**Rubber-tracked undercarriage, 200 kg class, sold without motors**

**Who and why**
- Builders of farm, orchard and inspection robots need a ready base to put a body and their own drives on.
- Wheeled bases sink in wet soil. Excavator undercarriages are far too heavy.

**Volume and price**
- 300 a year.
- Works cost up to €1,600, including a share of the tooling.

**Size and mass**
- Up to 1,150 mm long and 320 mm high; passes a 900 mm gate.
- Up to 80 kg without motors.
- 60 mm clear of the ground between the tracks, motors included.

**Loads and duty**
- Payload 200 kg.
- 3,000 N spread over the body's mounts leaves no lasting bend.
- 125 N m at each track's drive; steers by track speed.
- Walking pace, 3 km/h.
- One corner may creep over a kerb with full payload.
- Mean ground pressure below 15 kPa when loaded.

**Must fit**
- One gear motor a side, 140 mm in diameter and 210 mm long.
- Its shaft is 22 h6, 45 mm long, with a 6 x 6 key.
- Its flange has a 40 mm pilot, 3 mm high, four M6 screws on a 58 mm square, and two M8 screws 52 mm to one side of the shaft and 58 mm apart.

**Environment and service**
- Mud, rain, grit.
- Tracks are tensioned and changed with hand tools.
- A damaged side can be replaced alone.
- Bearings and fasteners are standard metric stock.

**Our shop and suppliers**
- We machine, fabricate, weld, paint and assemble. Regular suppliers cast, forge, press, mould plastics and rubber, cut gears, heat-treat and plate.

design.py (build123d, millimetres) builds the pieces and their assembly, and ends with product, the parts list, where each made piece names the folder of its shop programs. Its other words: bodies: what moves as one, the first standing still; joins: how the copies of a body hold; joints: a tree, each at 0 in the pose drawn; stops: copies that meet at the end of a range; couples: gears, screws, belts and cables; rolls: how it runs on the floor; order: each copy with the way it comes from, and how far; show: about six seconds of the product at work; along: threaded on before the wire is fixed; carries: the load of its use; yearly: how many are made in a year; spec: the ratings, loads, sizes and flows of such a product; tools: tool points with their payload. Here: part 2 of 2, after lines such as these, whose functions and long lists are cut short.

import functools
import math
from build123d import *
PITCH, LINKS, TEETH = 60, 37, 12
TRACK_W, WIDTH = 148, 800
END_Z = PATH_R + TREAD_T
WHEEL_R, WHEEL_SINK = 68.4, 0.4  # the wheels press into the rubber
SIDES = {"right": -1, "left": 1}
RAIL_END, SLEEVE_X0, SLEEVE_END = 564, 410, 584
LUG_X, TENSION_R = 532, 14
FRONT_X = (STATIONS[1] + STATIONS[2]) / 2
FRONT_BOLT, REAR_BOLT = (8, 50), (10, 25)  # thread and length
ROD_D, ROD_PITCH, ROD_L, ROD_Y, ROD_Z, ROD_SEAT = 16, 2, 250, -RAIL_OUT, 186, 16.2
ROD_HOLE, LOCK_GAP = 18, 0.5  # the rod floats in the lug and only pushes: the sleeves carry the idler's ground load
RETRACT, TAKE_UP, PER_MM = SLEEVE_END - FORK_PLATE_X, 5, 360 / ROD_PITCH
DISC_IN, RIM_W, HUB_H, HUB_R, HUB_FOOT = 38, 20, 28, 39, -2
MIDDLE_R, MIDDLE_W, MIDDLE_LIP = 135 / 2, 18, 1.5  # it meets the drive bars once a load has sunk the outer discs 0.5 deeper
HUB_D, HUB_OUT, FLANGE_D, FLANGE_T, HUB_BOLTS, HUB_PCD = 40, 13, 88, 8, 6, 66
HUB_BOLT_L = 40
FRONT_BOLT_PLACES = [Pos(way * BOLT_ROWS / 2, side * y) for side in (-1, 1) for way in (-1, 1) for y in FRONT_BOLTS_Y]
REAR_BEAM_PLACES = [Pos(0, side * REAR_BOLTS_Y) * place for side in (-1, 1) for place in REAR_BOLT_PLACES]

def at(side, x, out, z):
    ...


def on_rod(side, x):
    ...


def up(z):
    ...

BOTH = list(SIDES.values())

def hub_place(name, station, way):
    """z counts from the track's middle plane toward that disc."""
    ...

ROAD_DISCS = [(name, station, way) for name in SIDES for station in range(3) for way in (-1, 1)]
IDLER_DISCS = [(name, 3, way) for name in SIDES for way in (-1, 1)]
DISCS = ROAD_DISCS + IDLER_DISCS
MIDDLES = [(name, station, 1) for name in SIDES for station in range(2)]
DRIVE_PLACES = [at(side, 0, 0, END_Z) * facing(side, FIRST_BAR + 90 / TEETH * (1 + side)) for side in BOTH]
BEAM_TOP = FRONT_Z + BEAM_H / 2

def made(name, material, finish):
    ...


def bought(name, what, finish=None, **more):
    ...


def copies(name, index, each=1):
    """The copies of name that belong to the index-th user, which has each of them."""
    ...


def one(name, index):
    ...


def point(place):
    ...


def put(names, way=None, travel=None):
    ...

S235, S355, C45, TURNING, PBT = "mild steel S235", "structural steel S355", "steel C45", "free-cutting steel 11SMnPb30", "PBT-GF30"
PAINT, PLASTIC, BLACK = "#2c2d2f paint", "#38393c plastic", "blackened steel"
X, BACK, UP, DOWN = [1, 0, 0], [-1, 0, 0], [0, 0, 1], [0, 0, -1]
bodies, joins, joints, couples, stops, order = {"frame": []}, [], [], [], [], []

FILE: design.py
def across(way):
    return [0, way, 0]


def bearing(kind, k):
    return [one(f"{kind} bearing inner ring", k), one(f"{kind} bearing outer ring", k)]


def wheel_name(name, station, way):
    return f"{name} {'idler' if station == 3 else f'wheel {station + 1}'} {'outer' if way > 0 else 'inner'}"


def disc_copy(disc):
    return one("Idler", IDLER_DISCS.index(disc)) if disc in IDLER_DISCS else one("Road wheel", ROAD_DISCS.index(disc))


def hinge(joint, on, place):
    joints.append({"name": joint, "type": "hinge", "on": on, "moves": joint, "at": point(place), "axis": across(1)})


for i, (name, side) in enumerate(SIDES.items()):
    out, inward = across(side), across(-side)
    end, lug, seat, arm, block, plate, socket_plate, socket = (one(n, i) for n in ("End plate", "Tension lug", "Beam seat", "Drive arm", "Bearing block", "Drive plate", "Socket plate", "Beam socket"))
    rails, sleeves, cheeks, bushes = copies("Rail", i, 2), copies("Sleeve", i, 2), copies("Cheek plate", i, 2), copies("Axle bush", i, 6)

    # Side frame: MIG fillet welds, in a jig; 2 mm legs on the rails and sleeves, 4 mm elsewhere. Every fit and thread in it is finished after welding.
    # The jig holds the beam seat and the socket's roof parallel; a dummy fork keeps the sleeves in line.
    joins += [[bush, rails[k % 2], "weld"] for k, bush in enumerate(bushes)]
    joins += [[a, b, "weld"] for rail, sleeve, cheek in zip(rails, sleeves, cheeks) for a, b in ((rail, end), (sleeve, rail), (cheek, sleeve), (cheek, rail), (lug, sleeve), (seat, sleeve), (seat, cheek))]
    joins += [[arm, end, "weld"], [block, arm, "weld"], [socket, socket_plate, "weld"]]  # all round
    joins += [[plate, block, "weld"], [socket_plate, arm, "weld"], [socket_plate, end, "weld"]]  # along the plates' open edges
    for k, way in enumerate((inward, out)):
        order.append({"group": f"{name} rail {k + 1}", "steps": [put(rails[k]), put(bushes[k::2], way, 40), put(sleeves[k], UP, 40), put(cheeks[k], way, 40)]})
    order.append({"group": f"{name} beam socket", "steps": [put(socket_plate), put(socket, inward, 40)]})
    order.append({"group": f"{name} frame", "steps": [put(end), put(f"@{name} rail 1", X, 40), put(f"@{name} rail 2", X, 40), put([lug, seat], UP, 40),
                                                      put(arm, BACK, 40), put(block, BACK, 40), put(f"@{name} beam socket", inward, 40), put(plate, inward, 40)]})

    # Fork: welded, with the rod plug-welded in its plate. On each side of the lug two nuts are jammed on each other.
    # They are set until the upper run sags 12 mm under 50 N, which is 1.5 kN on the idler: about 5 N m on the push nut.
    # The track's pull keeps the push nuts on the lug; the arms lie 164 mm deep in the sleeves, which take the rod's moment.
    fork, forks, fork_plate, boss, rod = f"{name} fork", copies("Fork arm", i, 2), one("Fork plate", i), one("Idler boss", i), one("Tension rod", i)
    nuts = copies("Tension nut", i, 4)
    bodies[fork] = forks + [rod, fork_plate, boss, one("Axle", 4 * i + 3)]
    joins += [[a, b, "weld"] for bar in forks for a, b in ((bar, boss), (fork_plate, bar))] + [[rod, fork_plate, "weld"]]
    slackened = {}  # the two nuts of a pair are turned one after the other, and the lock nuts can run right off the rod's tail
    for pair, where, turns in ((nuts[:2], "lock", [(LOCK_GAP - TAKE_UP) * PER_MM, 0]), (nuts[2:], "push", [0, -RETRACT * PER_MM])):
        joint = f"{name} {where} nuts"
        bodies[joint], slackened[joint] = pair, sum(turns)
        joints.append({"name": joint, "type": "screw", "on": fork, "moves": joint, "at": point(on_rod(side, LUG_X)), "axis": X, "pitch": ROD_PITCH, "range": turns})
    joints.insert(-2, {"name": f"{name} tension", "type": "slide", "on": "frame", "moves": fork, "at": point(at(side, SLEEVE_END, 0, END_Z)), "axis": X, "range": [RETRACT, TAKE_UP],
                       "after": slackened, "holds_by": [nuts[2], lug]})
    # Forward, the track ends the travel: as it stretches, the lock nuts are backed off and the fork goes out by up to 20 mm
    stops += [{"joint": f"{name} tension", "at": RETRACT, "between": [fork_plate, sleeves[0]]}, {"joint": f"{name} tension", "at": TAKE_UP, "between": [nuts[1], lug]}]
    order.append({"group": fork, "steps": [put(boss), put(forks, BACK, 40), put(fork_plate, UP, 40), put(rod, BACK, 30), put(nuts[3], BACK, 190), put(nuts[2], BACK, 170)]})

    # Drive: both inner rings are pressed against the shaft's collar; the outer rings slide into the block, between its lip and the circlip.
    drive, shaft, hub, sprocket = f"{name} sprocket", *(one(n, i) for n in ("Drive shaft", "Sprocket hub", "Sprocket"))
    first, second = bearing("Drive", 2 * i), bearing("Drive", 2 * i + 1)
    hub_bolts, hub_washers, hub_nuts = (copies(n, i, HUB_BOLTS) for n in ("Hub bolt", "Hub washer", "Hub nut"))
    key, end_washer, end_screw = (one(n, i) for n in ("Key", "End washer", "End screw"))
    bodies[drive] = [shaft, hub, sprocket, first[0], second[0], key, end_washer, end_screw] + hub_bolts + hub_washers + hub_nuts
    joins += [[first[0], shaft, "press"], [second[0], shaft, "press"], [one("Circlip", i), block, "snap"]]
    hinge(drive, "frame", DRIVE_PLACES[i])
    key_way = list((DRIVE_PLACES[i] * Pos(1, 0, 0)).position - DRIVE_PLACES[i].position)
    order.append({"group": f"{name} shaft", "steps": [put(shaft), put(first, inward, 25), put(second, out, 60), put(key, key_way, 15)]})
    order.append({"group": drive, "steps": [put(hub), put(sprocket, out, 35), put(hub_bolts, inward, 55), put(hub_washers, out, 25), put(hub_nuts, out, 25)]})

    # Track: plies and cords are vulcanised in. The sprocket's teeth push its drive bars, one pitch a tooth, with about 1.5 mm of play each way.
    cushions, cords, track = copies("Cushion ply", i, 2), copies("Cord band", i, 2), one("Track", i)
    joins += [[track, insert, "overmould"] for insert in cushions + cords]
    # The rubber is laid on as raw strip, and is pressed
    order.append({"group": f"{name} track", "steps": [put(cushions), {"put": cords, "in_place": "wound"}, {"put": [track], "in_place": "poured"}]})

for d, disc in enumerate(DISCS):
    name, station, way = disc
    i, joint, wheel, outward = list(SIDES).index(name), wheel_name(*disc), disc_copy(disc), SIDES[name] * way
    back, front, spacer = bearing("Wheel", 2 * d), bearing("Wheel", 2 * d + 1), one("Bearing spacer", d)
    carrier = f"{name} fork" if station == 3 else "frame"
    bodies[joint] = [wheel, back[1], front[1], one("Hub cap", d)] + copies("Cap screw", d, 3)
    bodies[carrier] += [back[0], front[0], spacer, one("Axle washer", d), one("Axle screw", d)]
    joins += [[back[1], wheel, "press"], [front[1], wheel, "press"]]
    hinge(joint, carrier, hub_place(*disc) * up(DISC_IN + RIM_W / 2))
    if disc in IDLER_DISCS:  # the track is wrapped round the idlers; the road wheels only roll on it
        couples.append({"follows": joint, "drive": f"{name} sprocket", "between": [wheel, one("Sprocket", i)], "belt": one("Track", i)})
    order.append({"group": joint, "steps": [put(wheel), put(back, across(-outward), 20), put(spacer, across(outward), 30), put(front, across(outward), 20)]})

for m, disc in enumerate(MIDDLES):
    name, station, _ = disc
    joint, wheel, side = f"{name} wheel {station + 1} middle", one("Middle wheel", m), SIDES[name]
    back, front, spacer = bearing("Middle", 2 * m), bearing("Middle", 2 * m + 1), one("Bearing spacer", len(DISCS) + m)
    bodies[joint] = [wheel, back[1], front[1]]
    joins += [[back[1], wheel, "press"], [front[1], wheel, "press"]]
    hinge(joint, "frame", hub_place(*disc))
    order.append({"group": joint, "steps": [put(wheel), put(back, across(-side), 20), put(spacer, across(side), 20), put(front, across(side), 20)]})

for i, (name, side) in enumerate(SIDES.items()):
    out, nuts, axles = across(side), copies("Tension nut", i, 4), copies("Axle", i, 4)
    steps = [put(f"@{name} frame")]
    for axle, middle in zip(axles, (f"@{name} wheel 1 middle", f"@{name} wheel 2 middle", one("Distance tube", i))):  # each is held until its axle is through
        steps += [put(middle, DOWN, 120), put(axle, out, 130)]
    steps += [put(f"@{name} fork", X, 220), put(nuts[1], BACK, 165), put(nuts[0], BACK, 150), put(axles[3], out, 130)]
    for way in (-1, 1):
        here, outward = [d for d, disc in enumerate(DISCS) if disc[0] == name and disc[2] == way], across(side * way)
        steps += [put("@" + wheel_name(*DISCS[d]), outward, 60) for d in here]
        steps += [put([one(n, d) for d in here], outward, 30) for n in ("Axle washer", "Axle screw", "Hub cap")]
        steps.append(put([screw for d in here for screw in copies("Cap screw", d, 3)], outward, 25))
    steps += [put(f"@{name} shaft", out, 130), put(one("Circlip", i), out, 50), put(f"@{name} sprocket", out, 60), put(one("End washer", i), out, 20), put(one("End screw", i), out, 30)]
    order.append({"group": f"{name} side", "steps": steps})

# The beams hold by friction: their joint faces and the washers' seats are masked from the powder. The sides stand on a flat table, and are squared by their diagonals;
# then the M8 bolts are drawn to 25 N m and the M10 to 49, and the joints are sealed with wax.
beam_washers, beam_bolts = (copies(f"Front beam {n}", 0, len(FRONT_BOLT_PLACES)) + copies(f"Rear beam {n}", 0, len(REAR_BEAM_PLACES)) for n in ("washer", "bolt"))
for k, (beam, tubes) in enumerate((("Rear beam", copies("Beam boss", 0, 4)), ("Front beam", copies("Crush tube", 0, 8)))):
    plugs = copies("Beam plug", k, 2)
    joins += [[piece, one(beam, 0), "weld"] for piece in tubes + plugs]
    order.append({"group": beam.lower(), "steps": [put(one(beam, 0)), put(tubes, UP, 40), *[put(plug, across(side), 20) for plug, side in zip(plugs, BOTH)]]})
order += [put("@left side"), put("@rear beam", across(-1), 60), put("@right side", across(-1), 60), put("@front beam", UP, 60), put(beam_washers, UP, 30), put(beam_bolts, UP, 65)]
for name in SIDES:  # the track stays endless: with the idler drawn back, it is laid over the sprocket and levered over the idler
    order.append({"put": [f"@{name} track"], "in_place": "opened"})


def travel(mm):
    """Both tracks run until the base stands at mm, and the road wheels roll on them."""
    radii = {**{wheel_name(*disc): WHEEL_R for disc in ROAD_DISCS}, **{f"{name} wheel {station + 1} middle": MIDDLE_R for name, station, _ in MIDDLES}}
    return {"roll": mm, **{joint: round(math.degrees(mm / r)) for joint, r in radii.items()}}


def tension(mm):
    """The push nuts are turned, and both idlers follow them to mm."""
    return {**{f"{name} tension": mm for name in SIDES}, **{joint: -mm * PER_MM for joint in bodies if joint.endswith("push nuts")}}


# The chassis is sold bare: no motors, cables or boards. The buyer's gear motors bolt to the drive plates, one a side.
product = {
    "name": "Rubber-tracked undercarriage, 200 kg",
    "yearly": 300,
    "pieces": {
        **made("Track", "rubber NR", "#4b4c4c rubber"),
        **made("Road wheel", PBT, PLASTIC), **made("Middle wheel", PBT, PLASTIC), **made("Idler", PBT, PLASTIC), **made("Hub cap", PBT, PLASTIC),
        **{k: v for n in ("End plate", "Rail", "Sleeve", "Cheek plate", "Tension lug", "Beam seat", "Drive arm", "Bearing block", "Drive plate", "Socket plate", "Beam socket", "Rear beam", "Front beam",
                          "Fork arm", "Fork plate", "Sprocket") for k, v in made(n, S355, PAINT).items()},
        **{k: v for n in ("Axle bush", "Beam plug", "Crush tube", "Beam boss", "Idler boss") for k, v in made(n, S235, PAINT).items()},
        **made("Sprocket hub", C45, PAINT), **made("End washer", TURNING, PAINT),
        **made("Drive shaft", C45, BLACK), **made("Axle", C45, BLACK),  # fitted with grease
        **made("Axle washer", TURNING, BLACK),
        **{k: v for n in ("Bearing spacer", "Distance tube") for k, v in made(n, TURNING, "zinc steel").items()},
        **bought("Cushion ply", "rubberised nylon fabric strip 26 x 2.2", "#3a3b3c rubber", material="fabric", grams=145, flexible=True),
        **bought("Cord band", "rubberised aramid cord 1.3 mm, 20 turns", "#c9b36a plastic", material="fabric", grams=80, flexible=True),
        **bought("Wheel bearing inner ring", "BEARING 6004"), **bought("Wheel bearing outer ring", "BEARING 6004"),
        **bought("Middle bearing inner ring", "BEARING 6804"), **bought("Middle bearing outer ring", "BEARING 6804"),
        **{k: v for n, grams in (("inner", 55), ("outer", 100)) for k, v in bought(f"Drive bearing {n} ring", "ball bearing 6007-2RS 35x62x14", "steel", material="steel", grams=grams).items()},
        **bought("Circlip", "circlip DIN 472 62x2", BLACK, material="spring steel", grams=13, flexible=True),
        **bought("Cap screw", "TAPPING 4.8x16", "zinc steel"),
        # Screws in tapped steel (axle, beam and end screws) are set with medium thread locker; the others have nylon-insert nuts.
        # The metric bolts and screws are class 8.8, plated in black zinc
        **bought("Axle screw", "ISO10642 M8x20", BLACK),
        **bought("Front beam bolt", "ISO4017 M{}x{}".format(*FRONT_BOLT), BLACK), **bought("Front beam washer", f"ISO7089 M{FRONT_BOLT[0]}", BLACK),
        **bought("Rear beam bolt", "ISO4017 M{}x{}".format(*REAR_BOLT), BLACK), **bought("Rear beam washer", f"ISO7089 M{REAR_BOLT[0]}", BLACK),
        **bought("Tension rod", f"ROD M{ROD_D}x{ROD_L}", BLACK), **bought("Tension nut", f"ISO4032 M{ROD_D}", BLACK),  # the rod is grade 4.8, unplated for welding, and greased
        **bought("End screw", "ISO10642 M10x25", BLACK),
        **bought("Hub bolt", f"ISO4017 M10x{HUB_BOLT_L}", BLACK), **bought("Hub washer", "ISO7089 M10", BLACK), **bought("Hub nut", "ISO7040 M10", BLACK),
        **bought("Key", "parallel key DIN 6885 A 8x7x28", "steel", material="steel", grams=11),
    },
    "bodies": bodies,
    "joins": joins,
    "joints": joints,
    "stops": stops,
    "couples": couples,
    "order": order,
    # It runs on its tracks, which the sprockets drive, each side on its own for steering; the sprockets never touch the floor
    "rolls": {"along": X, "wheels": [[f"{name} sprocket", one("Sprocket", i)] for i, name in enumerate(SIDES)]},
    "show": [{"move": tension(RETRACT), "seconds": 1}, {"move": tension(0), "seconds": 1}, {"move": travel(TEETH * PITCH), "seconds": 2}, {"move": travel(0), "seconds": 2}],
    "tools": [{"on": "Front beam-1", "at": [FRONT_X, 0, BEAM_TOP], "payload_kg": 200}],
    "carries": [{"on": ["Front beam-1", "Rear beam-1"], "newtons": 3000}],
    "spec": {"size": [1020, WIDTH, 290], "grams": 71750, "loads": [{"joint": f"{name} sprocket", "newton_metres": 125} for name in SIDES]},
}
